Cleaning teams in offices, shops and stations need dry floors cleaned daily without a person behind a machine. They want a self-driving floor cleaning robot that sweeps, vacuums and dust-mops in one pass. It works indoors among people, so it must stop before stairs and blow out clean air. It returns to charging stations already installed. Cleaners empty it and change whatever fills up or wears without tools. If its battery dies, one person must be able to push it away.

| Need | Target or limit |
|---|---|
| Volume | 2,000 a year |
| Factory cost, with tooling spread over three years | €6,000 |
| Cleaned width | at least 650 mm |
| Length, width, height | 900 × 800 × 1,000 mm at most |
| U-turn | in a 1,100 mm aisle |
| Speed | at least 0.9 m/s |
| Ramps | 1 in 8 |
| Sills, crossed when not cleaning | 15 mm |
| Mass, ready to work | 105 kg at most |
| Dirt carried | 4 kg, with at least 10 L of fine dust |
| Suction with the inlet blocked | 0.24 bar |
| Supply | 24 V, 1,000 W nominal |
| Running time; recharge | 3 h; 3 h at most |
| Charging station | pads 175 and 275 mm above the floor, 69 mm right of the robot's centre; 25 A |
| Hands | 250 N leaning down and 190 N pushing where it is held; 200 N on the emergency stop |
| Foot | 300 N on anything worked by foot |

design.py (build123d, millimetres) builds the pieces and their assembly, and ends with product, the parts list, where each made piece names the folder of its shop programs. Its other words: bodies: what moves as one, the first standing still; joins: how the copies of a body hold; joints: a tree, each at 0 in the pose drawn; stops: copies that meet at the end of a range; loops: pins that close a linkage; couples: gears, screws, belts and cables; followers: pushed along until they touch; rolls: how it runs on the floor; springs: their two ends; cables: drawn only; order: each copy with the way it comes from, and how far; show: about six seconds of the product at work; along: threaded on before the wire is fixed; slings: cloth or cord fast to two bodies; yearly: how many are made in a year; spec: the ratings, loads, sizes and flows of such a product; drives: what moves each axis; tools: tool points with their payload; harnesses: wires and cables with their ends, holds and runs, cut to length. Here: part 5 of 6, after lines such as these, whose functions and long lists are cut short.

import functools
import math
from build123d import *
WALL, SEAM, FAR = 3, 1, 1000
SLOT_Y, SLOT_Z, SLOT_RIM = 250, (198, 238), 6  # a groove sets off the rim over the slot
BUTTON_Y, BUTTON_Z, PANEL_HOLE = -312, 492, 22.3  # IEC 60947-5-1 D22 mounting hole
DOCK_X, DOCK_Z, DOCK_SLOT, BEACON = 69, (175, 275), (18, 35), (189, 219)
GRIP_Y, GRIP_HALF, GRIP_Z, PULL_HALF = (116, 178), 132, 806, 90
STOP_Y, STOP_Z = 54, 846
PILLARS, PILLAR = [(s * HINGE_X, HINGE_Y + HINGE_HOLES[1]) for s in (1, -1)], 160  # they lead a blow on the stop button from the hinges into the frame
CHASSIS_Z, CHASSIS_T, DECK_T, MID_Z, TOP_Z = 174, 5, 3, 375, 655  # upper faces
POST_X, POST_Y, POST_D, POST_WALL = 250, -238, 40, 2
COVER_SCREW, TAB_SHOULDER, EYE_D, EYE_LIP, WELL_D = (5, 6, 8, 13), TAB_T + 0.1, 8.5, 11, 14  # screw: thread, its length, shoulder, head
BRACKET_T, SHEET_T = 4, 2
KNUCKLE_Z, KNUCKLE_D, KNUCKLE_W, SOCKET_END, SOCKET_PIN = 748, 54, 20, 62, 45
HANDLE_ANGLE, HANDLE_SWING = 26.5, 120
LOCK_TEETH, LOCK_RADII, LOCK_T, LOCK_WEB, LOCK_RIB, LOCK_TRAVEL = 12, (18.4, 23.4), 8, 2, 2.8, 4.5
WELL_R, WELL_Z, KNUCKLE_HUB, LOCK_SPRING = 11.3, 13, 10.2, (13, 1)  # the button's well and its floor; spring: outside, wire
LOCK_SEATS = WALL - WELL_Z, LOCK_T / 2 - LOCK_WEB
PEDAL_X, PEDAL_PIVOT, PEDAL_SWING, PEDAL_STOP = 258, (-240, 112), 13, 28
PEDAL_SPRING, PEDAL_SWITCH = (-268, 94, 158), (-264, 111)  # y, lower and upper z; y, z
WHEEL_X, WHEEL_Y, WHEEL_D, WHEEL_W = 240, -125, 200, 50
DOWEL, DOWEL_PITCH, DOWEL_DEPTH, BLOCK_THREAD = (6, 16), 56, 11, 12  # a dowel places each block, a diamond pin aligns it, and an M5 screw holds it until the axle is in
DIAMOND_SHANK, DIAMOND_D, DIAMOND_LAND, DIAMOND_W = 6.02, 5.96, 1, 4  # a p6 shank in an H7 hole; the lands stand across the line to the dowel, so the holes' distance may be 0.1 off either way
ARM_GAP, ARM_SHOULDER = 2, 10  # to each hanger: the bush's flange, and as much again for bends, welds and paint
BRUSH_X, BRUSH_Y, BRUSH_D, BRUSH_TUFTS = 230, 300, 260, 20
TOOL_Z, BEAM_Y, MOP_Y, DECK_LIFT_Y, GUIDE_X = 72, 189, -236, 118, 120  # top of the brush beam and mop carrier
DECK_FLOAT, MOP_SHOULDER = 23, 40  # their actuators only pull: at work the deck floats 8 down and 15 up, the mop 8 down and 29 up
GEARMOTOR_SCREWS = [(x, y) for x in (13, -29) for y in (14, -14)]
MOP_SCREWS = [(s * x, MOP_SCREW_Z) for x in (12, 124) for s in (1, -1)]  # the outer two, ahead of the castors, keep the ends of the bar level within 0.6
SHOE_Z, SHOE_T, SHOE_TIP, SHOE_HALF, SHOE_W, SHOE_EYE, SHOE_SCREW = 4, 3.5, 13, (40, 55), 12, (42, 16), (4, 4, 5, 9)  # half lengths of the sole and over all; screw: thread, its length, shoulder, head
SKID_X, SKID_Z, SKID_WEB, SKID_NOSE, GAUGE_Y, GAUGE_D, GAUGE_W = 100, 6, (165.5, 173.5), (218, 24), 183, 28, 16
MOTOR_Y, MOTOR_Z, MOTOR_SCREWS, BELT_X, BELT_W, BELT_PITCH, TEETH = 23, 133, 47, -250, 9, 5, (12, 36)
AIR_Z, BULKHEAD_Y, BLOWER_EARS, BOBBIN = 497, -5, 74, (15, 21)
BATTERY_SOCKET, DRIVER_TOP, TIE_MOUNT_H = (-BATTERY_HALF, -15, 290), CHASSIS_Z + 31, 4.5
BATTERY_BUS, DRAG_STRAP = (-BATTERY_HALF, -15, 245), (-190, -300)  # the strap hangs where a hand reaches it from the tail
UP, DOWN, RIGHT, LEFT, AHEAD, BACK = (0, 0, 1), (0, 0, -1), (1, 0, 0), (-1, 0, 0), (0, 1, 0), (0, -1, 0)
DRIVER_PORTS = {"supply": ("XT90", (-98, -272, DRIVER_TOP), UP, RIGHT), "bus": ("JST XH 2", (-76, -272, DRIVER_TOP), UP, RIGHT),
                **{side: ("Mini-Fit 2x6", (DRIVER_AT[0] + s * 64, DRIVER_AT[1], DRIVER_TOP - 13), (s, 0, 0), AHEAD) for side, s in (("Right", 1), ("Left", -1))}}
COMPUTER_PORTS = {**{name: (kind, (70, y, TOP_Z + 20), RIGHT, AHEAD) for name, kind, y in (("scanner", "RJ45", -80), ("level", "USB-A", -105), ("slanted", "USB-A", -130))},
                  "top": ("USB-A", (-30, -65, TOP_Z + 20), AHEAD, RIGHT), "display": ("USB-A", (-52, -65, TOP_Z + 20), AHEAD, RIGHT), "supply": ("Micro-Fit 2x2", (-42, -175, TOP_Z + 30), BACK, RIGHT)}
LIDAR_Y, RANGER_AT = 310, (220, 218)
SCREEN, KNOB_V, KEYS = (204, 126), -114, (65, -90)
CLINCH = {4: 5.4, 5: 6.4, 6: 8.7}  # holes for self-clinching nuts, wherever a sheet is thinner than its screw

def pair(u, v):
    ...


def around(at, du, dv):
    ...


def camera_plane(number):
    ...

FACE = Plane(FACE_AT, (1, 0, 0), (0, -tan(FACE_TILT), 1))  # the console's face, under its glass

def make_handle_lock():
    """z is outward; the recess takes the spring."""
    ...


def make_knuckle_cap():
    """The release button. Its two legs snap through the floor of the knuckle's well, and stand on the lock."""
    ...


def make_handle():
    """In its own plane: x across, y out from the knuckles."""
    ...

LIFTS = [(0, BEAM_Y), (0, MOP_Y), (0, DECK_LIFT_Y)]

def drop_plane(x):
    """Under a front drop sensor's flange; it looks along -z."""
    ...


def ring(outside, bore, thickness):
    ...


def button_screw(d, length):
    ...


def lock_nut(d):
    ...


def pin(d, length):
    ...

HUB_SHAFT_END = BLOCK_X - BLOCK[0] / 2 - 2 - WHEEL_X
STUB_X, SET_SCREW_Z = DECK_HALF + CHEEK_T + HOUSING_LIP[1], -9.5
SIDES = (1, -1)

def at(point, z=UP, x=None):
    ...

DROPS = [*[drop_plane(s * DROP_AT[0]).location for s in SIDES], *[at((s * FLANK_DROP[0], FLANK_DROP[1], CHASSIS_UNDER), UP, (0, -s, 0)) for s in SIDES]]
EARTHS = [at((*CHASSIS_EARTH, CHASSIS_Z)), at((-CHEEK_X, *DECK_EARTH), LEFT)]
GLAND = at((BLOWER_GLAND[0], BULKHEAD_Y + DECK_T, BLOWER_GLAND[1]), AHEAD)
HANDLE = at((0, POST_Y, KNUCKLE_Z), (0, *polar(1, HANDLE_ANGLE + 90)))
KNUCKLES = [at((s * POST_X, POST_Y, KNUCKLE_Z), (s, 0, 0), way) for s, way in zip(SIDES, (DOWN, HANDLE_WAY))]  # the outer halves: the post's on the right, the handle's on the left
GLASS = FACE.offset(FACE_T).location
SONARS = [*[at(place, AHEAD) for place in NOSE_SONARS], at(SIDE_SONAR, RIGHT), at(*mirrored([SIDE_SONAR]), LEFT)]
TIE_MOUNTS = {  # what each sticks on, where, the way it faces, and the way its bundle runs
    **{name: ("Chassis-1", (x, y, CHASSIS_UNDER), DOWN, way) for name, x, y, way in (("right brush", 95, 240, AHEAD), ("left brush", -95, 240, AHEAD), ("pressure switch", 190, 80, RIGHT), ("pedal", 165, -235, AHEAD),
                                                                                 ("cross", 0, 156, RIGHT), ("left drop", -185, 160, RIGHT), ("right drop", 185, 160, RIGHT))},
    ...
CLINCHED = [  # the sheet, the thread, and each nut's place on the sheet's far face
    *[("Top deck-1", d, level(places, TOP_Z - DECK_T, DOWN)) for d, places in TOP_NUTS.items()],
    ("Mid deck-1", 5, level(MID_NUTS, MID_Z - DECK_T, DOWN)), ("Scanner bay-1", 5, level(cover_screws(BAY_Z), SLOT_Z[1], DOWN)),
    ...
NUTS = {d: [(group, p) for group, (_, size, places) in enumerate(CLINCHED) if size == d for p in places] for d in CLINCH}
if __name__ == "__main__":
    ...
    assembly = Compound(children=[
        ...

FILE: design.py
        HANDLE * make_handle(),  # Handle-1
        *[HANDLE * at((s * POST_X, SOCKET_PIN, 0), RIGHT) * pin(5, 36) for s in SIDES],  # Handle pin
        *[p * Rot(0, 0, (90 + HANDLE_ANGLE) / 2) * make_handle_lock() for p in KNUCKLES],  # Handle lock
        *[p * Pos(0, 0, LOCK_SEATS[0]) * ring(LOCK_SPRING[0], LOCK_SPRING[0] - 2 * LOCK_SPRING[1], LOCK_SEATS[1] - LOCK_SEATS[0]) for p in KNUCKLES],  # Lock spring
        *[p * Pos(0, 0, WELL_Z) * ring(12, 6.4, 1.6) for p in KNUCKLES],  # Knuckle washer
        *[p * Pos(0, 0, WELL_Z + 1.6) * ring(12, 6.4, 0.5) for p in KNUCKLES],  # Wave washer
        *[p * Pos(0, 0, WELL_Z + 2.1) * button_screw(6, 35) for p in KNUCKLES],  # Knuckle bolt
        *[p * at((0, 0, -WELL_Z), DOWN) * lock_nut(6) for p in KNUCKLES],  # Knuckle nut
        *[p * Pos(0, 0, WELL_Z + LOCK_TRAVEL) * make_knuckle_cap() for p in KNUCKLES],  # Knuckle cap
    ])


# ---- Wiring
# Rails, all from the 24 V 60 Ah battery (60 A fuse; its charge gauge is on CAN: "Battery gauge") through the power board. The controller throttles the blower to keep their sum to 42 A, and its mean to 18 A:
#   VBLOWER 21 A, stop relays K1 and K4 in series, F1 30 A on AWG10 silicone (51 A): the blower's own driver, with a speed wire ("Blower")
#   VWHEELS 16 A (30 peak), stop relays K2 and K3 in series, F3 25 A on AWG10: the wheel driver, with CAN ("Drive and dock"); it feeds each hub's phases, brake and encoder ("Right hub", "Left hub")
#   VROLLER 5.2 A (13 peak), K2 and K3, F4 10 A on AWG16 (12 A): the roller motor's own driver, with speed and tacho wires ("Roller")
#   VTOOL 4 A, K2 and K3, F5 5 A on AWG18 (7 A in its bundle): the motion board's five bridges ("Link"), for the side brushes and the three lifts (a harness each; the mop's is in "Rear")
#   VON 2 A, F6 4 A and the power button ("Trunk", "Power button"): computer, scanner, light strip, motion board; the computer feeds the cameras and the display over USB
#   COIL_A 75 mA (K1, K2) and COIL_B 95 mA (K3, K4, K5), from VON through one contact of the stop button each ("Stop button"): either cuts off blower and drives, and the brakes fall in.
#     K1 and K2 close first, K5 then charges the drivers through resistors, and K3 and K4 follow; the controller reads the voltage behind each step, and doesn't start if a relay has stuck
#   +5V 0.3 A, on the motion board: ultrasonic, corner, drop, pedal and dock sensors; with the pedal down the brakes are free, and the controller doesn't drive
#   VDOCK 25 A, from the dock contacts on AWG8 silicone (55 A in its bundle), through an ideal diode and F2 35 A: the contacts are dead off the dock, and a flat or switched-off robot charges, in 2.4 hours
#   FRAME: chassis and roller deck are bonded ("Earth"), and drain their static through the drag strap; only 1 megohm ties them to GND, so a chafed lead finds no return there
TRUNK_NETS = ["VCTL", "VON", "COIL_A", "CANH", "CANL", "GND", "LIGHT", "START", "KEY", "MODE", "GND", "COIL_B"]
LINK_NETS = ["VTOOL", "DOCKED", "K2_LIVE", "K3_LIVE", "K1_LIVE", "K4_LIVE", "CANH", "CANL", "GND", "GND", "GND", "ROLLER_PWM",
             "VON", "ENABLE_A", "ENABLE_B", "PRECHARGE", "LIGHT", "START", "KEY", "MODE", "STOP_B", "STOP_A", "ROLLER_FG", "BLOWER_PWM"]
STOP_NETS = ["VSTOP", "COIL_A", "VSTOP", "COIL_B"]
CONSOLE_NETS = ["KEY", "GND", "MODE", "GND", "START", "GND"]
HUB_CORES = [("U", "yellow 1 mm2", 5), ("V", "green 1 mm2", 5), ("W", "blue 1 mm2", 5), ("BRAKE+", "brown", 0.4), ("BRAKE-", "white", 0.4), ("5V", "red", 0.1), ("0V", "black", 0.1),
             ("A", "grey", 0.01), ("B", "pink", 0.01), ("HALL_U", "yellow", 0.01), ("HALL_V", "green", 0.01), ("HALL_W", "blue", 0.01)]


def sensor_nets(*signals):
    return [net for signal in signals for net in ("+5V", signal, "GND")]


def socket(board, ref, **more):
    return {"board": f"{board} board-1", "ref": ref, "keyed": "labelled", **more}


def port(copy, by, place, out, **more):
    return {"on": copy, "by": by, "at": tuple(place), "out": tuple(out), **more}


def mount(name, bundle):
    """A tie round a bundle of this diameter on one of the tie mounts."""
    _, place, out, along = TIE_MOUNTS[name]
    return {"tie": f"Tie mount-{list(TIE_MOUNTS).index(name) + 1}", "at": tuple(Vector(place) + Vector(out) * (TIE_MOUNT_H + 0.3 + bundle / 2)), "along": along}


def colour(net):
    return "black" if net == "GND" else "red" if net[0] in "V+" else {"CANH": "yellow", "CANL": "green"}.get(net, "blue" if net.endswith("_B") else "white")


def wires(a, b, nets, size="AWG24", amps=0.05, first=1, power=None):
    """Pin for pin, from pin first of a and pin 1 of b; power: size and amps of the supply wires among them."""
    rated = [power if power and colour(net) in ("red", "black") else (size, amps) for net in nets]
    return [[net, f"{a}.{first + k}", f"{b}.{k + 1}", f"{gauge} {colour(net)}", current] for k, (net, (gauge, current)) in enumerate(zip(nets, rated))]


def sensor_wires(a, *signals):
    return [wire for k, signal in enumerate(signals) for wire in wires(a, signal.lower(), sensor_nets(signal), "AWG26", first=3 * k + 1)]


def harness(name, after, ends, holds, runs, loose=(), cables=()):
    return {"name": name, "after": after, "ends": ends, "holds": holds, "runs": runs, "wires": list(loose), "cables": list(cables)}


def covered(cover, *via):
    return {"via": list(via), "cover": cover}


def usb(a, b, amps):
    return {"kind": "USB cable", "d": 3.8, "from": a, "to": b, "amps": amps}


def computer_port(name):
    *where, row = COMPUTER_PORTS[name]
    return port("Computer-1", *where, row=row, keyed="labelled")


def driver_port(name, **more):
    *where, row = DRIVER_PORTS[name]
    return port("Wheel driver-1", *where, row=row, keyed="labelled", **more)


def lift_lead(number, z):
    return port(f"Lift actuator-{number}", "lead", (17.5, LIFTS[number - 1][1], z), RIGHT)


def motor_wires(a, b, name, amps):
    return wires(a, b, [f"{name}_B", f"{name}_A"], "AWG22 silicone", amps)


LOWER, UPPER, BENCH, HATCH, HEAD = "Bay screw-1", "Camera bracket screw-1", "Key nut-1", "Top screw-1", "Hinge screw-1"
CONSOLE_PLUG = (PILLARS[0][0], PILLARS[0][1] + 10, TOP_Z + 95)
HARNESSES = [
    harness("Battery", "Battery-1", {"board": socket("Power", "J1"), "pack": port("Battery-1", "XT90", BATTERY_SOCKET, LEFT, row=UP)}, {},
            [["board", 190, (-125, 32, 225), (-190, 22, 275), "pack"]], wires("board", "pack", ["GND", "VBAT"], "AWG8 silicone", 42)),
    harness("Battery gauge", "Battery-1", {"board": socket("Power", "J12"), "pack": port("Battery-1", "JST XH 2", BATTERY_BUS, LEFT, row=UP)}, {},
            [covered("twisted", "board", 135, (-160, 35, 240), "pack")], wires("board", "pack", ["CANH", "CANL"])),
    harness("Earth", LOWER, {"board": socket("Power", "J11"), "chassis": port("Earth screw-1", "ring M4", EARTHS[0].position, BACK, row=UP), "deck": port("Earth screw-2", "ring M4", EARTHS[1].position, UP, row=LEFT)}, {},
            [["board", 110, (-245, 66, 215), "chassis"], ["board", 165, (-222, 55, 255), "deck"]], [["FRAME", f"board.{k}", f"{end}.1", "AWG22 silicone green-yellow"] for k, end in enumerate(("chassis", "deck"), 1)]),
    harness("Drive and dock", LOWER,
            {"charge": socket("Power", "J3"), "supply": socket("Power", "J4"), "can": socket("Power", "J7"), "dock": port("Dock block-1", "lead", (DOCK_X, -346, 282), AHEAD, pitch=8, row=RIGHT),
             "driver": driver_port("supply"), "bus": driver_port("bus")},
            {"front": mount("left front", 16), "rear": mount("left rear", 16), "back": mount("dock", 13)},
            [["charge", 220, (-198, 65, 320), "front"], ["supply", 225, (-170, 65, 315), "front"], covered("twisted", "can", 235, (-160, 60, 305), "front"), covered("braid", "front", 140, "rear"),
             ["rear", 250, (-130, -245, 310), "driver"], covered("twisted", "rear", 270, (-105, -240, 305), "bus"), ["rear", 235, (-165, -265, 355), "back", 215, (40, -285, 325), "dock"]],
            wires("charge", "dock", ["GND", "VDOCK"], "AWG8 silicone", 25) + wires("supply", "driver", ["GND", "VWHEELS"], "AWG10 silicone", 16) + wires("can", "bus", ["CANH", "CANL"])),
    *[harness(f"{side} hub", LOWER, {"hub": port(f"Hub stator-{k}", "lead", (s * (WHEEL_X + HUB_SHAFT_END), WHEEL_Y, WHEEL_D / 2), (-s, 0, 0)),
                                     "driver": driver_port(side, fitted_in_place=True)},
              {"deck": mount(f"{side} hub", 7.5)}, [["hub", up, (s * 122, -146, 108), (s * 120, -182, 165), (x, -208, 203), "deck", across, "driver"]],
              cables=[{"kind": "12x0.14 hybrid servo cable", "d": 7.5, "from": "hub", "to": "driver", "cores": [[f"{side.upper()}_{net}", str(n), str(n), core, amps] for n, (net, core, amps) in enumerate(HUB_CORES, 1)]}])
      for k, side, s, x, up, across in ((1, "Right", 1, 92, 240, 77), (2, "Left", -1, -143, 235, 71))],
    harness("Roller", LOWER, {"board": socket("Power", "J5"), "motor": port("Roller motor-1", "lead", (-190, MOTOR_Y - 12, MOTOR_Z + 28.5), UP)}, {},
            [["board", 180, (-208, 42, 250), "motor"]], wires("board", "motor", ["VROLLER", "ROLLER_PWM", "GND", "ROLLER_FG"], "AWG24 silicone", power=("AWG16 silicone", 5.2))),
    harness("Link", LOWER, {"power": socket("Power", "J10"), "motion": socket("Motion", "J1")}, {"tray": mount("link", 10.5)},
            [covered("twisted", "power", 120, (-65, 153, 222), "tray", 120, (65, 153, 222), "motion")], wires("power", "motion", LINK_NETS, power=("AWG18", 4))),
    harness("Brush lift", LOWER, {"board": socket("Motion", "J4"), "lift": lift_lead(1, 290)}, {}, [["board", 190, (70, 125, 280), "lift"]], motor_wires("board", "lift", "BRUSH_LIFT", 0.6)),
    harness("Roller lift", LOWER, {"board": socket("Motion", "J5"), "lift": lift_lead(3, 225)}, {}, [["board", 95, "lift"]], motor_wires("board", "lift", "ROLLER_LIFT", 0.6)),
    *[harness(f"{side} brush", LOWER, {"board": socket("Motion", ref), "motor": port(f"Brush gearmotor-{k}", "lead", (s * (BRUSH_X - 95), BRUSH_Y, TOOL_Z + 19), (-s, 0, 0))}, {"under": mount(f"{side.lower()} brush", 3), **({"tray": mount("brush lead", 3)} if s < 0 else {})},
              [["motor", 130, (s * 100, 295, 125), "under", *way, "board"]], motor_wires("board", "motor", f"{side.upper()}_BRUSH", 1))
      for k, side, s, ref, way in ((1, "Right", 1, "J3", (200, (68, 198, 160), (64, 192, 190), (66, 135, 222))), (2, "Left", -1, "J2", (150, (-70, 202, 160), (-62, 185, 186), "tray", 140, (60, 150, 212))))],
    harness("Floor sensors", LOWER, {"board": socket("Motion", "J9"), "edge": port("Pressure switch-1", "JST PH 2", (258, 57, 161), LEFT, row=AHEAD),
                                     **{f"drop{k}": port(f"Drop sensor-{k}", "JST PH 3", (p * Pos(0, -8, -12)).position, -p.y_axis.direction, row=tuple(p.x_axis.direction), keyed="by length") for k, p in enumerate(DROPS, 1)}},
            {"wall": mount("floor sensors", 4.5), "roof": mount("drop sensors", 3), "side": mount("pressure switch", 2), "nose": mount("front drops", 2), "far": mount("left nose", 2), "cross": mount("cross", 2),
             "left": mount("left drop", 2), "right": mount("right drop", 3)},
            [covered("braid", "board", 220, (205, 185, 235), (160, 225, 215), "wall"), covered("braid", "board", 205, (205, 175, 255), (168, 235, 258), "roof"),
             ["roof", 135, (148, 315, 268), (122, 338, 280), "drop1"], ["roof", 145, (135, 302, 256), "nose", 105, "far", 95, (-95, 322, 275), "drop2"],
             covered("braid", "wall", 220, (72, 204, 190), (74, 192, 160), (100, 165, 160), "right"), ["right", 85, "drop3"], ["right", 155, (215, 130, 158), (165, 105, 158), "side", 75, "edge"],
             ["wall", 180, (58, 202, 190), (56, 194, 160), (40, 162, 160), "cross", 195, "left", 85, "drop4"]],
            sensor_wires("board", "DROP1", "DROP2", "DROP3", "DROP4") + wires("board", "edge", ["BUMPER", "GND"], "AWG26", first=13)),
    harness("Corner sensors", LOWER, {"board": socket("Motion", "J8"), **{f"corner{k}": port(f"Corner sensor-{k}", "JST PH 3", (x, SLOT_Y, z), BACK, row=UP) for k, (x, z) in enumerate(pair(*RANGER_AT), 1)}},
            {"right": mount("right corner", 3), "left": mount("left corner", 2)},
            [["board", 170, (190, 195, 250), (165, 232, 232), "right"], ["board", 145, (195, 195, 240), (198, 236, 226), "corner1"], ["right", 275, (0, 242, 226), "left", 105, "corner2"]], sensor_wires("board", "CORNER1", "CORNER2")),
    harness("Scanner supply", LOWER, {"board": socket("Power", "J8"), "scanner": port("Laser scanner-1", "JST XH 2", (-12, LIDAR_Y - 56, 203), BACK, row=RIGHT)}, {},
            [["board", 170, (-85, 195, 225), "scanner"]], wires("board", "scanner", ["VSCAN", "GND"], amps=0.2)),
    harness("Rear", "Frame bolt-1", {"bridge": socket("Motion", "J6"), "board": socket("Motion", "J12"), "lift": lift_lead(2, 300), "pedal": port("Pedal switch-1", "lead", (PEDAL_X - 33.2, *PEDAL_SWITCH), LEFT),
                                     "beacon": port("Dock receiver-1", "JST PH 3", (BEACON[0], -343, BEACON[1]), AHEAD, row=UP)},
            {"front": mount("right front", 4), "rear": mount("right rear", 4), "under": mount("pedal", 2), "tail": mount("beacon", 2), "strap": mount("mop lift", 3)},
            [["bridge", 140, (120, 45, 220), "front"], ["board", 100, (155, 35, 212), "front"], covered("braid", "front", 145, "rear"), ["rear", 140, (120, -174, 215), "strap", 115, (52, -215, 302), "lift"], ["rear", 125, "tail", 125, (175, -305, 205), "beacon"],
             ["rear", 125, (140, -178, 186), (130, -196, 168), (145, -206, 160), "under", 100, "pedal"]], motor_wires("bridge", "lift", "MOP_LIFT", 0.6) + sensor_wires("board", "PEDAL", "BEACON")),
    harness("Right sonar", "Frame bolt-1", {"board": socket("Motion", "J10"), "sonar5": port("Ultrasonic sensor-5", "JST PH 3", (SONARS[4] * Pos(0, 0, -22)).position, LEFT, row=AHEAD)}, {},
            [["board", 195, (225, 30, 265), "sonar5"]], sensor_wires("board", "SONAR5")),
    harness("Left sonar", "Frame bolt-1", {"board": socket("Motion", "J11"), "sonar6": port("Ultrasonic sensor-6", "JST PH 3", (SONARS[5] * Pos(0, 0, -22)).position, RIGHT, row=AHEAD)},
            {side: mount(f"sonar {side}", 2) for side in ("right", "left")},
            [["board", 120, (85, 30, 212), "right", 195, (-15, 20, 260), "left", 255, (-125, 17, 312), (-170, 17, 303), (-232, -5, 300), "sonar6"]], sensor_wires("board", "SONAR6")),
    harness("Blower", "Bulkhead screw-1", {"supply": socket("Power", "J2", fitted_in_place=True), "speed": socket("Power", "J6", fitted_in_place=True), "blower": port("Blower-1", "lead", (-44, -85, AIR_Z), LEFT, row=AHEAD)},
            {"deck": mount("blower", 11.5), "gland": {"by": "Blower gland-1", "at": tuple((GLAND * Pos(0, 0, 12)).position), "along": AHEAD}},
            [["supply", 205, (-185, 115, 330), "deck"], covered("twisted", "speed", 225, (-192, 117, 332), "deck"), covered("braid", "deck", 185, (-182, 40, 372), (-175, 55, 435), "gland"), ["gland", 195, (-140, -70, 485), "blower"]],
            [*wires("supply", "blower", ["GND", "VBLOWER"], "AWG10 silicone", 21), *wires("blower", "speed", ["BLOWER_PWM", "GND"], first=3)]),
    harness("Trunk", UPPER, {"power": socket("Power", "J9"), "head": socket("Light", "J1")},
            {"mid": mount("trunk below", 6), "top": mount("trunk above", 6), "deck": mount("trunk", 7)},
            [covered("twisted", "power", 295, (-160, 140, 285), (-198, 138, 372), "mid", 145, "top", 415, (-200, 102, 655), (-178, 30, 685), (-130, -80, 690), "deck", 150, (-80, -240, 722), "head")], wires("power", "head", TRUNK_NETS, power=("AWG20", 2))),
    harness("Scanner data", UPPER, {"scanner": port("Laser scanner-1", "RJ45", (11, LIDAR_Y - 56, 203), BACK, row=RIGHT), "computer": computer_port("scanner")},
            {"mid": mount("data below", 4), "bay": mount("scanner", 4), "top": mount("data above", 4)},
            [["scanner", 155, (22, 210, 228), (55, 245, 256), "bay"], covered("spiral", "bay", 300, (170, 215, 285), (196, 139, 372), "mid"),  # wrapped where it bears on the mid deck's edge
             ["mid", 145, "top", 355, (200, 102, 655), (178, 20, 688), (135, -65, 690), "computer"]], cables=[{"kind": "Cat6", "d": 3.8, "from": "scanner", "to": "computer"}]),
    harness("Nose sonars", UPPER, {"board": socket("Motion", "J7"), **{f"sonar{k}": port(f"Ultrasonic sensor-{k}", "JST PH 3", (p * Pos(0, 0, -22)).position, BACK, row=RIGHT, keyed="by length") for k, p in enumerate(SONARS[:4], 1)}},
            {"deck": mount("sonars", 5)}, [covered("braid", "board", 240, (150, 225, 300), "deck"),
             covered("braid", "deck", 165, (52, 255, 378), "sonar1"), covered("braid", "deck", 160, (64, 255, 378), "sonar2"),
             covered("braid", "deck", 230, (10, 255, 378), "sonar3"), covered("braid", "deck", 255, (0, 252, 378), "sonar4")],
            sensor_wires("board", "SONAR1", "SONAR2", "SONAR3", "SONAR4")),
    harness("Nose cameras", UPPER, {"level": port("Depth camera-1", "USB-C", camera_plane(0).from_local_coords((25, 6, -25)), BACK, row=RIGHT), "usb1": computer_port("level"),
                                    "slanted": port("Depth camera-2", "USB-C", camera_plane(1).from_local_coords((25, 6, -25)), -camera_plane(1).z_dir, row=RIGHT), "usb2": computer_port("slanted")},
            {"front": mount("cameras front", 7), "rear": mount("cameras rear", 7)},
            [["level", 230, (55, 225, 703), (125, 222, 690), "front"], ["slanted", 240, (60, 232, 685), (125, 224, 680), "front"], ["front", 180, "rear"], ["rear", 155, "usb1"], ["rear", 175, "usb2"]],
            cables=[usb("usb1", "level", 0.4), usb("usb2", "slanted", 0.4)]),
    harness("Computer", UPPER, {"board": socket("Light", "J2"), "computer": computer_port("supply")}, {},
            [covered("twisted", "board", 100, (-42, -238, 715), "computer")], wires("board", "computer", ["VON", "CANH", "GND", "CANL"], power=("AWG20", 1.5))),
    harness("Power button", UPPER, {"board": socket("Light", "J3"), "button": port("Power button-1", "JST VH 2", (0, BUTTON_Y + 22, BUTTON_Z), AHEAD, row=RIGHT)}, {"under": mount("power button", 3)},
            [covered("braid", "board", 245, (-115, -215, 695), (-135, -158, 655), "under"), ["under", 225, (0, -274, 590), "button"]], wires("board", "button", ["VCTL", "VON"], "AWG22", 2)),
    harness("Top camera", HEAD, {"camera": port("Depth camera-3", "USB-C", camera_plane(2).from_local_coords((25, 6, -25)), -camera_plane(2).z_dir, row=RIGHT),
                                 "computer": computer_port("top")},
            {"hood": mount("hood right", 4), "deck": mount("top camera", 4)}, [["camera", 115, (30, 160, 762), "hood", 410, (130, 90, 730), (115, 10, 700), "deck", 85, "computer"]], cables=[usb("computer", "camera", 0.4)]),
    harness("Stop button", HEAD, {"board": socket("Light", "J4"), "button": port("Stop button-1", "JST XH 4", (0, STOP_Y, STOP_Z - 40), DOWN, row=RIGHT)},
            {"hood": mount("hood left", 4), "deck": mount("stop button", 4), "back": mount("stop button rear", 4)},
            [covered("braid", "button", 140, (-10, 100, 775), "hood", 400, (-135, 90, 730), (-100, 20, 700), "deck", 280, (-84, -150, 700), (-40, -200, 705), "back", 120, (75, -240, 712), "board")],
             wires("board", "button", STOP_NETS, "AWG24 silicone", 0.1)),
    # Both leads of the console are parted under the open hood, at the hatch's rear edge; they are long enough for the top cover to be lifted off with them still plugged
    harness("Display", BENCH, {"display": port("Display-1", "USB-C", FACE.from_local_coords((-20, 45, -8)), -FACE.z_dir, row=RIGHT), "computer": {**computer_port("display"), "after": HATCH}}, {},
            [["computer", 380, (-48, -25, 715), (-55, -90, 722), (-50, -165, 722), (-12, -140, 722), "display"]], cables=[usb("computer", "display", 1)]),
    harness("Console link", UPPER, {"board": socket("Light", "J5"), "inline": port("Hinge pillar-1", "JST SM 6", CONSOLE_PLUG, DOWN, row=RIGHT, mates="Console.inline")},
            {"deck": mount("console link", 3.5), "pillar": {"tie": "Hinge pillar-1", "at": (PILLARS[0][0], PILLARS[0][1] + 7.2, CONSOLE_PLUG[2] - 45), "along": UP}},
            [covered("braid", "board", 135, (60, -235, 712), "deck", 210, (90, -120, 700), (88, -45, 680), "pillar", 35, "inline")], wires("board", "inline", CONSOLE_NETS, "AWG26")),
    harness("Console", BENCH, {"inline": port("Hinge pillar-1", "JST SM 6", CONSOLE_PLUG, UP, row=RIGHT, mates="Console link.inline", after=HATCH),
                               **{end: port(copy, "JST PH 2", (GLASS * Pos(*p, -24)).position, -FACE.z_dir, row=RIGHT, keyed="by length")
                                  for end, copy, p in (("key", "Key switch-1", (-KEYS[0], KEYS[1])), ("mode", "Mode knob-1", (0, KNOB_V)), ("start", "Start key-1", KEYS))}}, {"back": mount("console", 3.5)},
            [covered("braid", "inline", 290, (45, -35, 790), (25, -60, 735), (45, -110, 735), "back"), ["back", 165, (0, -205, 725), "key"], ["back", 115, (30, -215, 720), "mode"], ["back", 85, (85, -205, 730), "start"]],
            [wire for k in (0, 2, 4) for wire in wires("inline", CONSOLE_NETS[k].lower(), CONSOLE_NETS[k:k + 2], "AWG26", first=k + 1)]),
]

# ---- The product
def each(name, last, first=1):
    return [f"{name}-{k}" for k in range(first, last + 1)]


def made(material, finish, *names, **more):
    return {name: {"folder": name.lower().replace(" ", "_"), "material": material, "finish": finish, **more} for name in names}


def standard(size, *names, **more):
    return {name: {"bought": size, **more} for name in names}


def unit(title, *parts):
    """A bought unit, from its parts: name, material, finish, grams and threads."""
    return {name: {"bought": title, "material": material, "finish": finish, "grams": grams, **({"threads": threads} if threads else {})} for name, material, finish, grams, *threads in parts}


def thread(d, start, end, male=False, pitch=None):
    return {"male": male, "d": d, "pitch": pitch or {3: 0.5, 4: 0.7, 5: 0.8, 6: 1}[d], "from": start, "to": end}


def tapped(d, places, z0, z1):
    return [thread(d, (*p, z0), (*p, z1)) for p in places]


def shouldered(size, shoulder, grams, *names):
    d, length, shoulder_d, head_d = size
    return unit(f"low-head shoulder screw {shoulder_d} x {shoulder:g}, M{d} x {length}, head {head_d}, with a nylon patch",
                *[(name, "steel", "zinc steel", grams, thread(d, (0, 0, 0), (0, 0, -length), True)) for name in names])


def barrel(d):
    return thread(d, (0, 0, 0), (0, 0, -12), True, 1)


def put(copies, way=UP, travel=40, **more):
    return {"put": [copies] if isinstance(copies, str) else copies, "from": way, "travel": travel, **more}


def aside(name, steps, way, travel, **more):
    return [{"group": name, "steps": steps}, put("@" + name, way, travel, **more)]


def joined(how, first, *others):
    return [[other, first, how] for other in others]

def nuts(sheet):
    """The clinch nuts of a sheet, in groups by the side that they are pressed in from."""
    return [([f"Clinch nut M{d}-{k}" for k, (of, _) in enumerate(NUTS[d], 1) if of == group], tuple(places[0].z_axis.direction)) for group, (on, d, places) in enumerate(CLINCHED) if on == sheet]


def with_nuts(sheet):
    return [sheet, *[name for names, _ in nuts(sheet) for name in names]]


def clinch(sheet):
    return [put(sheet), *[put(names, way, 8) for names, way in nuts(sheet)]]


def hinge(name, on, point, axis, **more):
    return {"name": name, "type": "hinge", "on": on, "moves": name, "at": point, "axis": axis, **more}


def slide(name, on, point, axis, travel, **more):
    return {"name": name, "type": "slide", "on": on, "moves": name, "at": point, "axis": axis, "range": [0, travel], **more}


def lift(name, moves, place, drop, rise):
    return slide(name, "frame", (*place, CHASSIS_Z), UP, rise, moves=moves, range=[-drop, rise])


WHITE, GREY, BLACK, BLUE, FRAME_COAT, POST_COAT = "#e4e7ec plastic", "#333d49 plastic", "#17191d plastic", "#1565d8 plastic", "black paint", "#2b3038 paint"
STEEL, RUBBER, ROLLER_BRUSH = "mild steel S235", "black rubber", "antistatic roller brush 90 x 440"
NAMED_SIDES = list(zip((1, 2), ("right", "left"), SIDES))
CASTOR_NAMES = [("front", "Front", 1), ("right", "Rear", 1), ("left", "Rear", 2)]
LINK_NAMES = ["lower right link", "upper right link", "lower left link", "upper left link"]
KNUCKLE_BODIES = {"right": ("frame", "handle"), "left": ("handle", "frame")}  # of the outer and the inner half
ACTUATORS = [["Lift actuator-1", "Lift rod-1"], ["Lift actuator-2", "Lift rod-2"], ["Lift actuator-3", "Eye rod-1"]]
FACE_OUT = tuple(FACE.z_dir)
FACE_IN = tuple(-FACE.z_dir)
DROP_VIEW = tuple(-drop_plane(0).z_dir)
STUD_THREAD = thread(5, (0, 0, 0), (0, 0, -5), True)

PIECES = {
    **made("ABS", WHITE, "Rear panel", "Right panel", "Left panel", "Front shell", "Vent"),
    **made("ABS", GREY, "Base cover", "Right skirt", "Left skirt", "Top cover", "Hood", "Post sleeve"),
    **made("ABS", BLACK, "Inset panel", "Exhaust box", "Filter cup", "Debris tray", "Belt guard", "Riser", "Inlet elbow", "Filter grille"),
    **made("PP", BLACK, "Bumper"),
    **made("acetal (POM)", BLACK, "Deck shoe"),
    **made("PA6-GF30", "grey plastic", "Bag chamber", "Chamber lid"),  # they bear the full 24 kPa of a blocked hose
    **made("ABS", BLUE, "Sleeve tab", "Knuckle cap"),
    **made("sintered steel", "blackened steel", "Handle lock"),
    **made("PA6-GF30", BLUE, "Pedal pad"),
    **made("PA6-GF30", GREY, "Knuckle"),
    **made("PC", "#6f7dff plastic", "Light strip"),
    **made("acrylic", "#2a2c33 plastic", "Console glass"),
    **made(STEEL, FRAME_COAT, "Chassis", "Front castor bridge", "Castor arm", "Battery rail", "Link hanger", "Pedal hanger", "Scanner bay", "Battery strap", "Bulkhead", "Brush beam", "Mop carrier", "Mop bar", "Pedal lever",
           "Roller hood", "Drive cheek", "Tray cheek", "Tray shelf", "Debris ramp", "Roller door", "Hose spigot", "Link lug", "Lift lug", "Deck skid", "Mop plate", "Drop bracket", "Battery keeper"),
    **made(STEEL, POST_COAT, "Frame foot", "Post", "Frame leg", "Mid deck", "Skirt lug", "Deck lug", "Upright", "Top deck", "Handle"),
    **made(STEEL, "zinc steel", "Axle cap", "Link", "Flap strip", "Camera bracket", "Top camera bracket"),
    **made("aluminium 5052-H32", "aluminium", "Board tray"),
    **made("aluminium 6061-T6", "aluminium", "Axle block", "Bearing housing"),
    **made("stainless steel 303", "stainless steel", "Drive stub", "Idler stub"),
    **made("hardened shaft steel", "chrome", "Guide rod"),
    **made("rubber EPDM", RUBBER, "Front flap", "Rear flap"),
    **made("foam", "dark grey foam", "Lid gasket", "Inlet gasket", "Box gasket", "Filter gasket", "Battery pad"),  # closed-cell, self-adhesive
    **made("foam", "dark grey foam", "Box lining", "Prefilter"),  # open-cell
    **made("felt", "grey felt", "Felt ring"),
    **made("spring steel", "steel", "Pedal spring", "Castor spring", "Lock spring"),
    **made("FR4", "green", "Power board", "Motion board", "Light board"),
    # Metric screws without a lock nut go in with medium thread locker where they join metal to metal, but for the thumb and earth screws.
    # Every screw or stud that touches a moulding has a dry nylon patch instead, as liquid locker cracks ABS and PC
    **standard("ISO4762 M8x90", "Axle bolt"), **standard("ISO4762 M8x20", "Frame bolt"), **standard("ISO7380 M6x35", "Knuckle bolt"),
    **standard("ISO4762 M5x16", "Block screw"), **standard("ISO2338 6x16", "Block dowel"), **standard("DIN6799 3.2", "Thumb screw clip"),
    **standard("ISO4762 M5x10", "Actuator screw", "Dock screw"), **standard("ISO4762 M4x12", "Bush screw"), **standard("ISO4762 M4x8", "Housing screw"),
    **standard("ISO4762 M4x20", "Pressure switch screw"), **standard("ISO7380 M4x20", "Lower spring peg"), **standard("ISO4762 M4x25", "Upper spring peg"), **standard("ISO4032 M4", "Peg nut"),
    **standard("ISO7380 M6x12", "Castor screw", "Rod screw", "Lug screw"), **standard("ISO7040 M6", "Pivot nut"), **standard("ISO7380 M5x10", "Chamber screw"),
    **{f"Clinch nut M{d}": {"bought": f"CLINCH M{d}"} for d in CLINCH},
    **standard("ISO7380 M5x8", "Mop screw", "Bay screw", "Strap screw", "Bulkhead screw", "Blower screw", "Light board screw"),
    **shouldered(COVER_SCREW, TAB_SHOULDER, 3.5, "Base screw", "Rear screw", "Side screw", "Front screw", "Inset screw", "Light screw"),
    **shouldered(COVER_SCREW, WALL, 4, "Bumper screw", "Skirt screw", "Top screw"), **shouldered(SHOE_SCREW, WALL, 1.5, "Shoe screw"),
    **standard("ISO7380 M5x12", "Scanner screw", "Pull screw"),
    **standard("ISO7380 M4x10", "Gearmotor screw", "Motor screw", "Box screw", "Seat screw"), **standard("ISO7380 M4x6", "Earth screw", "Drop bracket screw"),
    **standard("ISO7380 M4x8", "Guard screw", "Tray screw", "Driver screw", "Drop sensor screw", "Computer screw", "Flap screw", "Camera bracket screw", "Receiver screw"),
    **standard("ISO7380 M3x6", "Board screw", "Camera screw"), **standard("ISO7380 M3x8", "Corner sensor screw"),
    **standard("TAPPING 4.2x13", "Pad screw", "Hinge screw", "Top camera screw", "Outlet screw"),
    **standard("ISO7089 M6", "Knuckle washer"), **standard("DIN137 M6", "Wave washer"), **standard("ISO7040 M6", "Knuckle nut"), **standard("DIN6799 9", "Stub clip"),
    **standard("STANDOFF M3x10", "Board standoff"), **standard("STANDOFF M5x25", "Light standoff"), **standard("MAGNET 15x4", "Tray magnet", "Mop magnet"),
    **standard("BEARING 6001", "Roller inner ring", "Roller outer ring"),
    "Housing circlip": {"bought": "internal circlip JV 28 x 1.2 with inverted lugs, for a DIN 472 groove", "material": "spring steel", "finish": "blackened steel", "grams": 2, "flexible": True},
    **unit("8 inch hub servo motor 24 V 150 W, 10 N m, with Hall sensors, 4096-line encoder, spring-applied brake with a release lever, and sealed bearings",
           ("Hub stator", "steel", "steel", 1750), ("Hub brake", "steel", "blackened steel", 350), ("Hub encoder", "FR4", "green plastic", 20), ("Hub rotor", "aluminium", FRAME_COAT, 1250),
           ("Hub inner ring", "steel", "steel", 14), ("Hub outer ring", "steel", "steel", 26), ("Tyre", "polyurethane", RUBBER, 560), ("Release lever", "steel", "zinc steel", 25)),
    **unit(f"hardened and ground diamond locating pin {DOWEL[0]} p6 x {DOWEL[1]}, head {DIAMOND_D}", ("Diamond pin", "steel", "steel", 3)),
    **unit("Bowden cable adjuster M8", ("Cable adjuster", "brass", "nickel", 10, thread(8, (0, 0, 0), (0, 0, -7), True, 1.25))),
    **unit("Bowden cable anchor bolt M4", ("Cable anchor", "steel", "zinc steel", 2, thread(4, (0, 0, 0), (0, 0, -BRACKET_T), True))),
    **unit("Bowden cable splitter, one into two, with an M8 nose", ("Cable splitter", "aluminium", "aluminium", 14, thread(8, (0, 0, 0), (0, 0, -7), True, 1.25))),
    **unit("push plunger M8 x 1 with a button, pin 4, drawn back at rest by its own 4 N spring", ("Pedal plunger", "steel", "blackened steel", 6, thread(8, (0, 0, 0), (0, 0, -BRACKET_T), True, 1)), ("Plunger pin", "steel", BLACK, 6)),
    **unit("nylon roller 28 x 16, bore 8, with a polyurethane tread", ("Gauge wheel", "PA6", BLACK, 10)),
    **unit("antistatic drag strap 20 x 200, conductive rubber", ("Drag strap", "rubber", RUBBER, 10)),
    **unit("plate swivel castor 75 mm, 80 kg", ("Front castor plate", "steel", "zinc steel", 110), ("Front castor fork", "steel", FRAME_COAT, 150), ("Front castor wheel", "PA6", BLACK, 70), ("Front castor tread", "polyurethane", "grey plastic", 45)),
    **unit("plate swivel castor 68 mm, 50 kg", ("Rear castor plate", "steel", FRAME_COAT, 110), ("Rear castor fork", "steel", FRAME_COAT, 140), ("Rear castor wheel", "PA6", BLACK, 55), ("Rear castor tread", "polyurethane", "grey plastic", 35)),
    **unit("self-locking screw actuator 24 V 15 W, 300 N, 10 mm/s, stroke 80, with two settable end switches", ("Lift actuator", "aluminium", "aluminium", 420),
           ("Lift rod", "stainless steel", "stainless steel", 90, *tapped(6, [(0, 0)], 0, 15)), ("Eye rod", "stainless steel", "stainless steel", 90)),
    **unit("sealed linear ball bush LMH12LUU", ("Guide bush", "steel", "steel", 95)),
    **unit("flanged polymer plain bearing 8 x 10 x 6", ("Pivot bush", "acetal", "#d8c690 plastic", 0.5)),
    **unit("shoulder screw ISO 7379 8 x 6, M6", ("Shoulder screw", "steel", "blackened steel", 10, thread(6, (0, 0, 0), (0, 0, -11), True))),
    **{name: piece for title, length, grams in (("Arm screw", ARM_SHOULDER, 12), ("Gauge axle", GAUGE_W, 14), ("Mop hanger screw", MOP_SHOULDER, 23))
       for name, piece in unit(f"shoulder screw ISO 7379 8 x {length}, M6", (title, "steel", "blackened steel", grams, thread(6, (0, 0, 0), (0, 0, -11), True))).items()},
    **unit("nylon spacer 4.3 x 22 x 6", ("Spring seat", "PA6", BLACK, 2.5)),
    **unit("hexagon weld nut DIN 929 M8", ("Weld nut", "steel", "steel", 6, thread(8, (0, 0, -1), (0, 0, 6.5), pitch=1.25))),
    **unit("self-gripping edge trim with a 17 mm lip, for 2 mm sheet", ("Ramp lip", "rubber EPDM", RUBBER, 35)),
    **unit("worm gear motor 24 V 25 W, 25:1, 130 rpm", ("Brush gearmotor", "zinc", "zinc steel", 340, *tapped(4, GEARMOTOR_SCREWS, 0, 9)), ("Gearmotor shaft", "steel", "steel", 30, *tapped(5, [(0, 0)], -30, -18))),
    **unit("side brush 260 mm, nylon tufts", ("Side brush", "PA6", BLACK, 150)),
    **unit(ROLLER_BRUSH, ("Roller core", "PP", BLACK, 540)), "Roller bristles": {"bought": ROLLER_BRUSH, "material": "PA6", "finish": BLACK, "grams": 110, "flexible": True},
    **unit("microfibre dust mop pad 660 mm with self-adhesive hook-and-loop tape", ("Mop pad", "fabric", "#20242a fabric", 84)),
    **unit("brushless motor 57 mm, 24 V 100 W, 2300 rpm, with Hall sensors and built-in driver",
           ("Roller motor", "aluminium", FRAME_COAT, 930, *tapped(4, around((0, 0), MOTOR_SCREWS / 2, MOTOR_SCREWS / 2), 0, -10)), ("Roller motor shaft", "steel", "steel", 20)),
    **unit("timing pulley HTD 5M, 12 teeth, bore 8", ("Motor pulley", "aluminium", "aluminium", 11, thread(4, (9, 0, SET_SCREW_Z), (4, 0, SET_SCREW_Z)))), **standard("ISO4026 M4x5", "Pulley set screw"),
    **unit("timing pulley HTD 5M, 36 teeth, bore 12", ("Roller pulley", "aluminium", "aluminium", 65)),
    **unit("timing belt HTD 370-5M-9", ("Belt", "rubber", RUBBER, 13)),
    **unit("keyhole stud M5, 9 mm", ("Keyhole stud", "steel", "zinc steel", 8, STUD_THREAD)), **unit("keyhole stud M5, 3 mm", ("Low keyhole stud", "steel", "zinc steel", 4, STUD_THREAD)),
    **unit("keyhole stud M5, 4 mm", ("Base keyhole stud", "steel", "zinc steel", 4.5, STUD_THREAD)),
    **unit("snap stud M5 for a grommet", ("Snap stud", "steel", "zinc steel", 4, STUD_THREAD)), **unit("hexagon pillar 10 x 160 with an M5 stud", ("Hinge pillar", "aluminium", "aluminium", 38, STUD_THREAD)),
    **unit("hexagon spacer M4 x 32, male and female", ("Guard spacer", "steel", "zinc steel", 10, thread(4, (0, 0, 0), (0, 0, -6), True), *tapped(4, [(0, 0)], 32, 20))),
    **unit("grooved clevis pin 6 x 30", ("Lift pin", "steel", "zinc steel", 8)), **standard("DIN6799 5", "Lift pin clip"), **unit("spring pin ISO 8752 4 x 26", ("Stub pin", "spring steel", "blackened steel", 1.5)),
    **unit("spring pin ISO 8752 5 x 40", ("Post pin", "spring steel", "blackened steel", 4)), **unit("spring pin ISO 8752 5 x 36", ("Handle pin", "spring steel", "blackened steel", 3.5)),
    **unit("captive knurled thumb screw M5 x 15 with a tall head", ("Thumb screw", "aluminium", "aluminium", 20, thread(5, (0, 0, -8.5), (0, 0, -15), True))),
    **unit("knurled thumb screw DIN 464 M5 x 12 with a nylon patch", ("Brush screw", "steel", "blackened steel", 15, thread(5, (0, 0, 0), (0, 0, -12), True))),
    **unit("knurled thumb screw DIN 464 M4 x 8", *[(name, "steel", "zinc steel", 8, thread(4, (0, 0, 0), (0, 0, -8), True)) for name in ("Door screw", "Drag strap screw")]),
    **unit("rubber bobbin mount 15 x 21, M5 stud and socket", *[(name, "rubber", RUBBER, 10, STUD_THREAD, *tapped(5, [(0, 0)], 21, 13)) for name in ("Bumper mount", "Blower mount")]),
    **unit("grommet for a 40 mm hole", ("Chassis grommet", "rubber", RUBBER, 6)), **unit("grommet for a 30 mm hole", ("Deck grommet", "rubber", RUBBER, 4)),
    **unit("grommet for a 10 mm hole", ("Cover grommet", "rubber", RUBBER, 0.5)),
    **unit("cable gland M20 x 1.5 with a four-hole seal", ("Blower gland", "PA6", BLACK, 9, thread(20, (0, 0, 0), (0, 0, -8), True, 1.5))),
    **unit("lock nut M20 x 1.5", ("Gland nut", "PA6", BLACK, 2, thread(20, (0, 0, 0), (0, 0, 5), pitch=1.5))),
    **unit("worm-drive hose clamp DIN 3017, 32 to 50 x 9", ("Hose clamp", "stainless steel", "stainless steel", 18)),
    **unit("self-adhesive cable tie mount 19 x 19", ("Tie mount", "PA6", BLACK, 0.8)),
    **unit("antistatic stretch hose with soft cuffs, bore 38", ("Suction hose", "TPU", "grey plastic", 60), ("Hose cuff", "TPU", "grey plastic", 8)),
    **unit("nonwoven dust filter bag 12 L with a slide-in card collar, face seal and self-closing flap", ("Dust bag", "fabric", "white fabric", 60)),
    **unit("pleated H13 filter cartridge 122 x 44", ("Fine filter", "paper", "#55595e plastic", 110)),
    **unit("brushless vacuum blower motor 24 V 500 W, 24 kPa, 2 m3/min, with built-in driver and thermal cut-out", ("Blower", "aluminium", "aluminium", 1150), ("Impeller", "aluminium", "aluminium", 150)),
    **unit("LiFePO4 battery 24 V 60 Ah in a steel case, with management board (charge gauge on CAN), protection, thermistors and 60 A fuse", ("Battery", "steel", "#27476b paint", 15000)),
    **unit("two-channel hub servo driver 24 V, 2 x 15 A, CAN with its 120 ohm terminator switched in, with brake outputs", ("Wheel driver", "aluminium", FRAME_COAT, 430)),
    **unit("fanless navigation computer 24 V 25 W, with inertial unit, radio, aerials and loudspeaker", ("Computer", "aluminium", "aluminium", 850)),
    **unit("dock contact block, two poles, 30 A", ("Dock block", "PBT-GF30 V0", BLACK, 100), ("Dock contact", "copper", "#3a3632 paint", 11)),
    **unit("infrared docking receiver 5 V", ("Dock receiver", "PC", BLACK, 8)),
    **unit("infrared time-of-flight drop sensor 5 V, 4 degree beam, 0.05 to 2 m, 250 Hz", ("Drop sensor", "ABS", BLACK, 10)),
    **unit("time-of-flight range sensor 5 V", ("Corner sensor", "ABS", "dark grey plastic", 15, *tapped(3, pair(22, 0), 0, 8))),
    **unit("ultrasonic sensor M18 x 1, 5 V", ("Ultrasonic sensor", "PBT-GF30", "dark grey plastic", 12, barrel(18))), **unit("slotted ring nut M18 x 1", ("Sensor nut", "brass", "nickel", 5, thread(18, (0, 0, 0), (0, 0, 5), pitch=1))),
    **unit("inductive proximity switch M8, 5 to 30 V", ("Pedal switch", "stainless steel", "stainless steel", 12, thread(8, (0, 0, 0), (0, 0, 26), True, 1))),
    **unit("thin nut M8 x 1", ("Switch nut", "brass", "nickel", 3, thread(8, (0, 0, 0), (0, 0, 4), pitch=1))),
    **unit("planar laser scanner 24 V 4 W, 25 m, Ethernet", ("Laser scanner", "PC", BLACK, 250, *tapped(5, pair(20, 15), 0, 9))),
    **unit("depth and colour camera, USB 3, 5 V 2 W", ("Depth camera", "aluminium", BLACK, 75, *[thread(3, (-45, *p), (-38, *p)) for p in pair(7, -12.5)])),
    **unit("clip-on air-wave sensing edge with pressure switch", ("Sensing edge", "rubber EPDM", RUBBER, 110), ("Pressure switch", "ABS", BLACK, 25)),
    **unit("10.1 inch touch display, USB-C, 5 V 5 W", ("Display", "steel", "zinc steel", 330), ("Display face", "glass", "#b9cff2 plastic", 120)),
    **unit("latching push button 22 mm, 24 V 5 A", ("Power button", "stainless steel", "blackened steel", 30, barrel(22)), ("Power button cap", "PC", "#19b98a plastic", 1)),
    **unit("rotary mode switch 22 mm, 24 V", ("Mode knob", "aluminium", POST_COAT, 50, barrel(22)), ("Mode knob cap", "PC", "#3f63d6 plastic", 1)),
    **unit("push button 16 mm, 24 V", ("Start key", "stainless steel", "stainless steel", 15, barrel(16))),
    **unit("key switch 16 mm, 24 V", ("Key switch", "stainless steel", "stainless steel", 20, barrel(16))),
    **unit("emergency stop button 22 mm, two break contacts, 24 V 3 A", ("Stop button", "PA6", BLACK, 40, barrel(22)), ("Stop button cap", "PA6", "#e03a3a plastic", 15)),
    **unit("panel nut M22 x 1", ("Control nut", "brass", "nickel", 6, thread(22, (0, 0, 0), (0, 0, 4), pitch=1))), **unit("panel nut M16 x 1", ("Key nut", "brass", "nickel", 3, thread(16, (0, 0, 0), (0, 0, 3), pitch=1))),
    **unit("torque hinge 1.8 N m", ("Hinge base", "zinc", FRAME_COAT, 18), ("Hinge leaf", "zinc", FRAME_COAT, 22)),
    **unit("polyester cord lanyard 390 mm with two eyelets, 1.5 kN", ("Hood stay", "fabric", "black fabric", 5)),
    **unit("bar handle with end blocks, 180 centres, M5", ("Hood pull", "PA6-GF30", BLACK, 70, *tapped(5, pair(PULL_HALF, 0), 0, 12))),
}

DECK_WELDMENT = ["Drive cheek-1", "Tray cheek-1", "Tray shelf-1", "Hose spigot-1", *each("Link lug", 2), *each("Lift lug", 2), *each("Deck skid", 2)]
BODIES = {
    "frame": ["Chassis-1"],
    "castor arm": [*with_nuts("Castor arm-1"), *each("Rear castor plate", 2), *each("Castor screw", 12, 5), *each("Pivot bush", 11, 10), "Spring seat-1", "Seat screw-1"],
    **{f"{side} wheel": [f"Hub rotor-{k}", f"Tyre-{k}", *each("Hub outer ring", 2 * k, 2 * k - 1)] for k, side, s in NAMED_SIDES},
    **{f"{name} castor": [f"{kind} castor fork-{k}"] for name, kind, k in CASTOR_NAMES},
    **{f"{name} castor wheel": [f"{kind} castor wheel-{k}", f"{kind} castor tread-{k}"] for name, kind, k in CASTOR_NAMES},
    "brush beam": ["Brush beam-1", "Lift rod-1", *each("Guide rod", 2), *each("Rod screw", 3), *each("Brush gearmotor", 2), *each("Gearmotor screw", 8), *each("Felt ring", 2)],
    **{f"{side} brush": [f"Gearmotor shaft-{k}", f"Side brush-{k}", f"Brush screw-{k}"] for k, side, s in NAMED_SIDES},
    "mop rod": ["Lift rod-2", "Mop hanger screw-1"],
    "mop": [*with_nuts("Mop carrier-1"), *each("Guide rod", 4, 3), *each("Rod screw", 5, 4), "Mop bar-1", *each("Mop magnet", 4), "Mop plate-1", "Mop pad-1", *each("Mop screw", len(MOP_SCREWS))],
    "deck rod": ["Eye rod-1", "Lift pin-1", "Lift pin clip-1"],  # the pin rises in the rod's slot as soon as the floor carries the deck
    **{name: [f"Link-{k}", *each("Pivot bush", 2 * k, 2 * k - 1)] for k, name in enumerate(LINK_NAMES, 1)},
    "deck": [*with_nuts("Roller hood-1"), *DECK_WELDMENT, "Debris ramp-1", "Ramp lip-1", "Roller door-1", *each("Door screw", 2), "Hose cuff-1", "Hose clamp-1", "Earth screw-2", *each("Pivot nut", 8)[1::2], *each("Pivot nut", 16, 15), *each("Gauge axle", 2),
             *each("Shoulder screw", 8)[1::2], "Front flap-1", "Rear flap-1", *each("Flap strip", 2), *each("Flap screw", 8), *each("Bearing housing", 2), *each("Housing screw", 4),
             *each("Roller outer ring", 2), *each("Housing circlip", 2), "Roller motor-1", *each("Motor screw", 4), "Belt-1", *each("Guard spacer", 2), "Belt guard-1", *each("Guard screw", 2), *each("Deck shoe", 2), *each("Shoe screw", 4)],
    "roller": ["Roller core-1", "Roller bristles-1", "Drive stub-1", "Idler stub-1", *each("Roller inner ring", 2), *each("Stub clip", 2), *each("Stub pin", 2), "Roller pulley-1"],
    "roller motor": ["Roller motor shaft-1", "Motor pulley-1", "Pulley set screw-1"],
    "tray": ["Debris tray-1", "Tray magnet-1"],
    "blower": ["Impeller-1"],
    "pedal": ["Pedal lever-1", "Pedal pad-1", *each("Pad screw", 2), "Pivot bush-9", "Lower spring peg-1", "Peg nut-1", "Cable anchor-1", "Pedal plunger-1"],
    "pedal latch": ["Plunger pin-1"],
    **{f"{side} {body}": [f"{piece}-{k}"] for k, side, s in NAMED_SIDES for body, piece in (("release", "Release lever"), ("gauge wheel", "Gauge wheel"), ("button", "Knuckle cap"), ("lock", "Handle lock"))},
    "handle": ["Handle-1", *each("Knuckle", 4, 3), *each("Handle pin", 2)],
    "hood": ["Hood-1", *each("Hinge leaf", 2), *each("Hinge screw", 8, 5), "Stop button-1", "Stop button cap-1", "Control nut-3", "Hood pull-1", *each("Pull screw", 2), "Top camera bracket-1", *each("Top camera screw", 2),
             "Depth camera-3", *each("Camera screw", 6, 5), *each("Tie mount", len(TIE_MOUNTS))[-2:]],
}

JOINS = [
    # MAG fillet welds, and projection welds for the nuts; the three weldments are powder coated afterwards, with threads and earth points masked
    *joined("weld", "Chassis-1", "Front castor bridge-1", *each("Link hanger", 4), "Pedal hanger-1", *each("Battery rail", 2), *each("Weld nut", 8)),
    *joined("weld", "Roller hood-1", *DECK_WELDMENT), ["Tray shelf-1", "Drive cheek-1", "weld"], *joined("weld", "Debris ramp-1", "Drive cheek-1", "Tray cheek-1", "Tray shelf-1"),
    *joined("weld", "Mid deck-1", *each("Post", 2), *each("Frame leg", 2), *each("Upright", 4), *each("Skirt lug", 2), *each("Deck lug", 4)), *joined("weld", "Top deck-1", *each("Upright", 4), *each("Deck lug", 6, 5)),
    *[[foot, tube, "weld"] for foot, tube in zip(each("Frame foot", 4), each("Post", 2) + each("Frame leg", 2))],
    *[[f"Pivot bush-{k}", f"Link-{(k + 1) // 2}", "press"] for k in range(1, 9)], ["Pivot bush-9", "Pedal lever-1", "press"], *joined("press", "Castor arm-1", *each("Pivot bush", 11, 10)),
    *[join for sheet in dict.fromkeys(on for on, *_ in CLINCHED) for join in joined("press", *with_nuts(sheet))],
    *joined("press", "Drive stub-1", *each("Stub pin", 2), "Roller inner ring-1"), ["Roller inner ring-2", "Idler stub-1", "press"],
    *[join for k in (1, 2) for join in joined("press", f"Axle block-{k}", f"Block dowel-{k}", f"Diamond pin-{k}")],
    *joined("press", "Board tray-1", *each("Board standoff", 12)), *joined("press", "Top deck-1", *each("Light standoff", 3)),
    *[join for k in (1, 2) for join in (
        [f"Roller outer ring-{k}", f"Bearing housing-{k}", "press"], [f"Housing circlip-{k}", f"Bearing housing-{k}", "snap"],
        [f"Post pin-{k}", f"Post-{k}", "press"], [f"Handle pin-{k}", "Handle-1", "press"], [f"Sleeve tab-{k}", f"Post-{k}", "snap"],
        [f"Vent-{k}", f"Filter cup-{k}", "snap"], [f"Filter cup-{k}", "Exhaust box-1", "glue"], [f"Box lining-{k}", "Exhaust box-1", "glue"], [f"Inlet gasket-{k}", "Bulkhead-1", "glue"],
        [f"Felt ring-{k}", "Brush beam-1", "glue"], [f"Battery pad-{k}", f"Battery keeper-{k}", "glue"], [f"Filter gasket-{k}", f"Filter cup-{k}", "glue"],
        [f"Cover grommet-{k}", f"Snap stud-{k}", "snap"], [f"Dock contact-{k}", "Dock block-1", "press"],
        [f"Hose clamp-{k}", f"Hose cuff-{k}", "clamp"], ["Suction hose-1", f"Hose cuff-{k}", "glue"])],
    ["Knuckle cap-1", "Knuckle-1", "snap"], ["Knuckle cap-2", "Knuckle-4", "snap"],  # the barbs keep each button in its well, where it slides
    *joined("glue", "Riser-1", "Bag chamber-1", "Inlet elbow-1"), *joined("rests", "Bag chamber-1", "Dust bag-1", "Filter grille-1"),
    *joined("glue", "Mop bar-1", *each("Mop magnet", 4)), *[["Mop plate-1", magnet, "magnet"] for magnet in each("Mop magnet", 4)],
    ["Hose cuff-1", "Hose spigot-1", "press"], ["Hose cuff-2", "Bag chamber-1", "press"],  # elastic cuffs, pushed on by hand
    ["Sensing edge-1", "Chassis-1", "clamp"], ["Ramp lip-1", "Debris ramp-1", "clamp"],  # a steel core in each one's foot grips the edge
    ["Mop pad-1", "Mop plate-1", "glue"], ["Prefilter-1", "Filter grille-1", "glue"],  # only a hook tape is glued; pad and foam peel off it to be washed
    ["Tray magnet-1", "Debris tray-1", "glue"], ["Lid gasket-1", "Chamber lid-1", "glue"],
    *[[f"Tie mount-{k}", on, "glue"] for k, (on, *_) in enumerate(TIE_MOUNTS.values(), 1)],
    ["Display-1", "Console glass-1", "glue"], ["Console glass-1", "Top cover-1", "glue"],  # by acrylic foam tape, whose thickness is left out
]

UNLOCKED = {"right button": LOCK_TRAVEL, "left button": LOCK_TRAVEL}
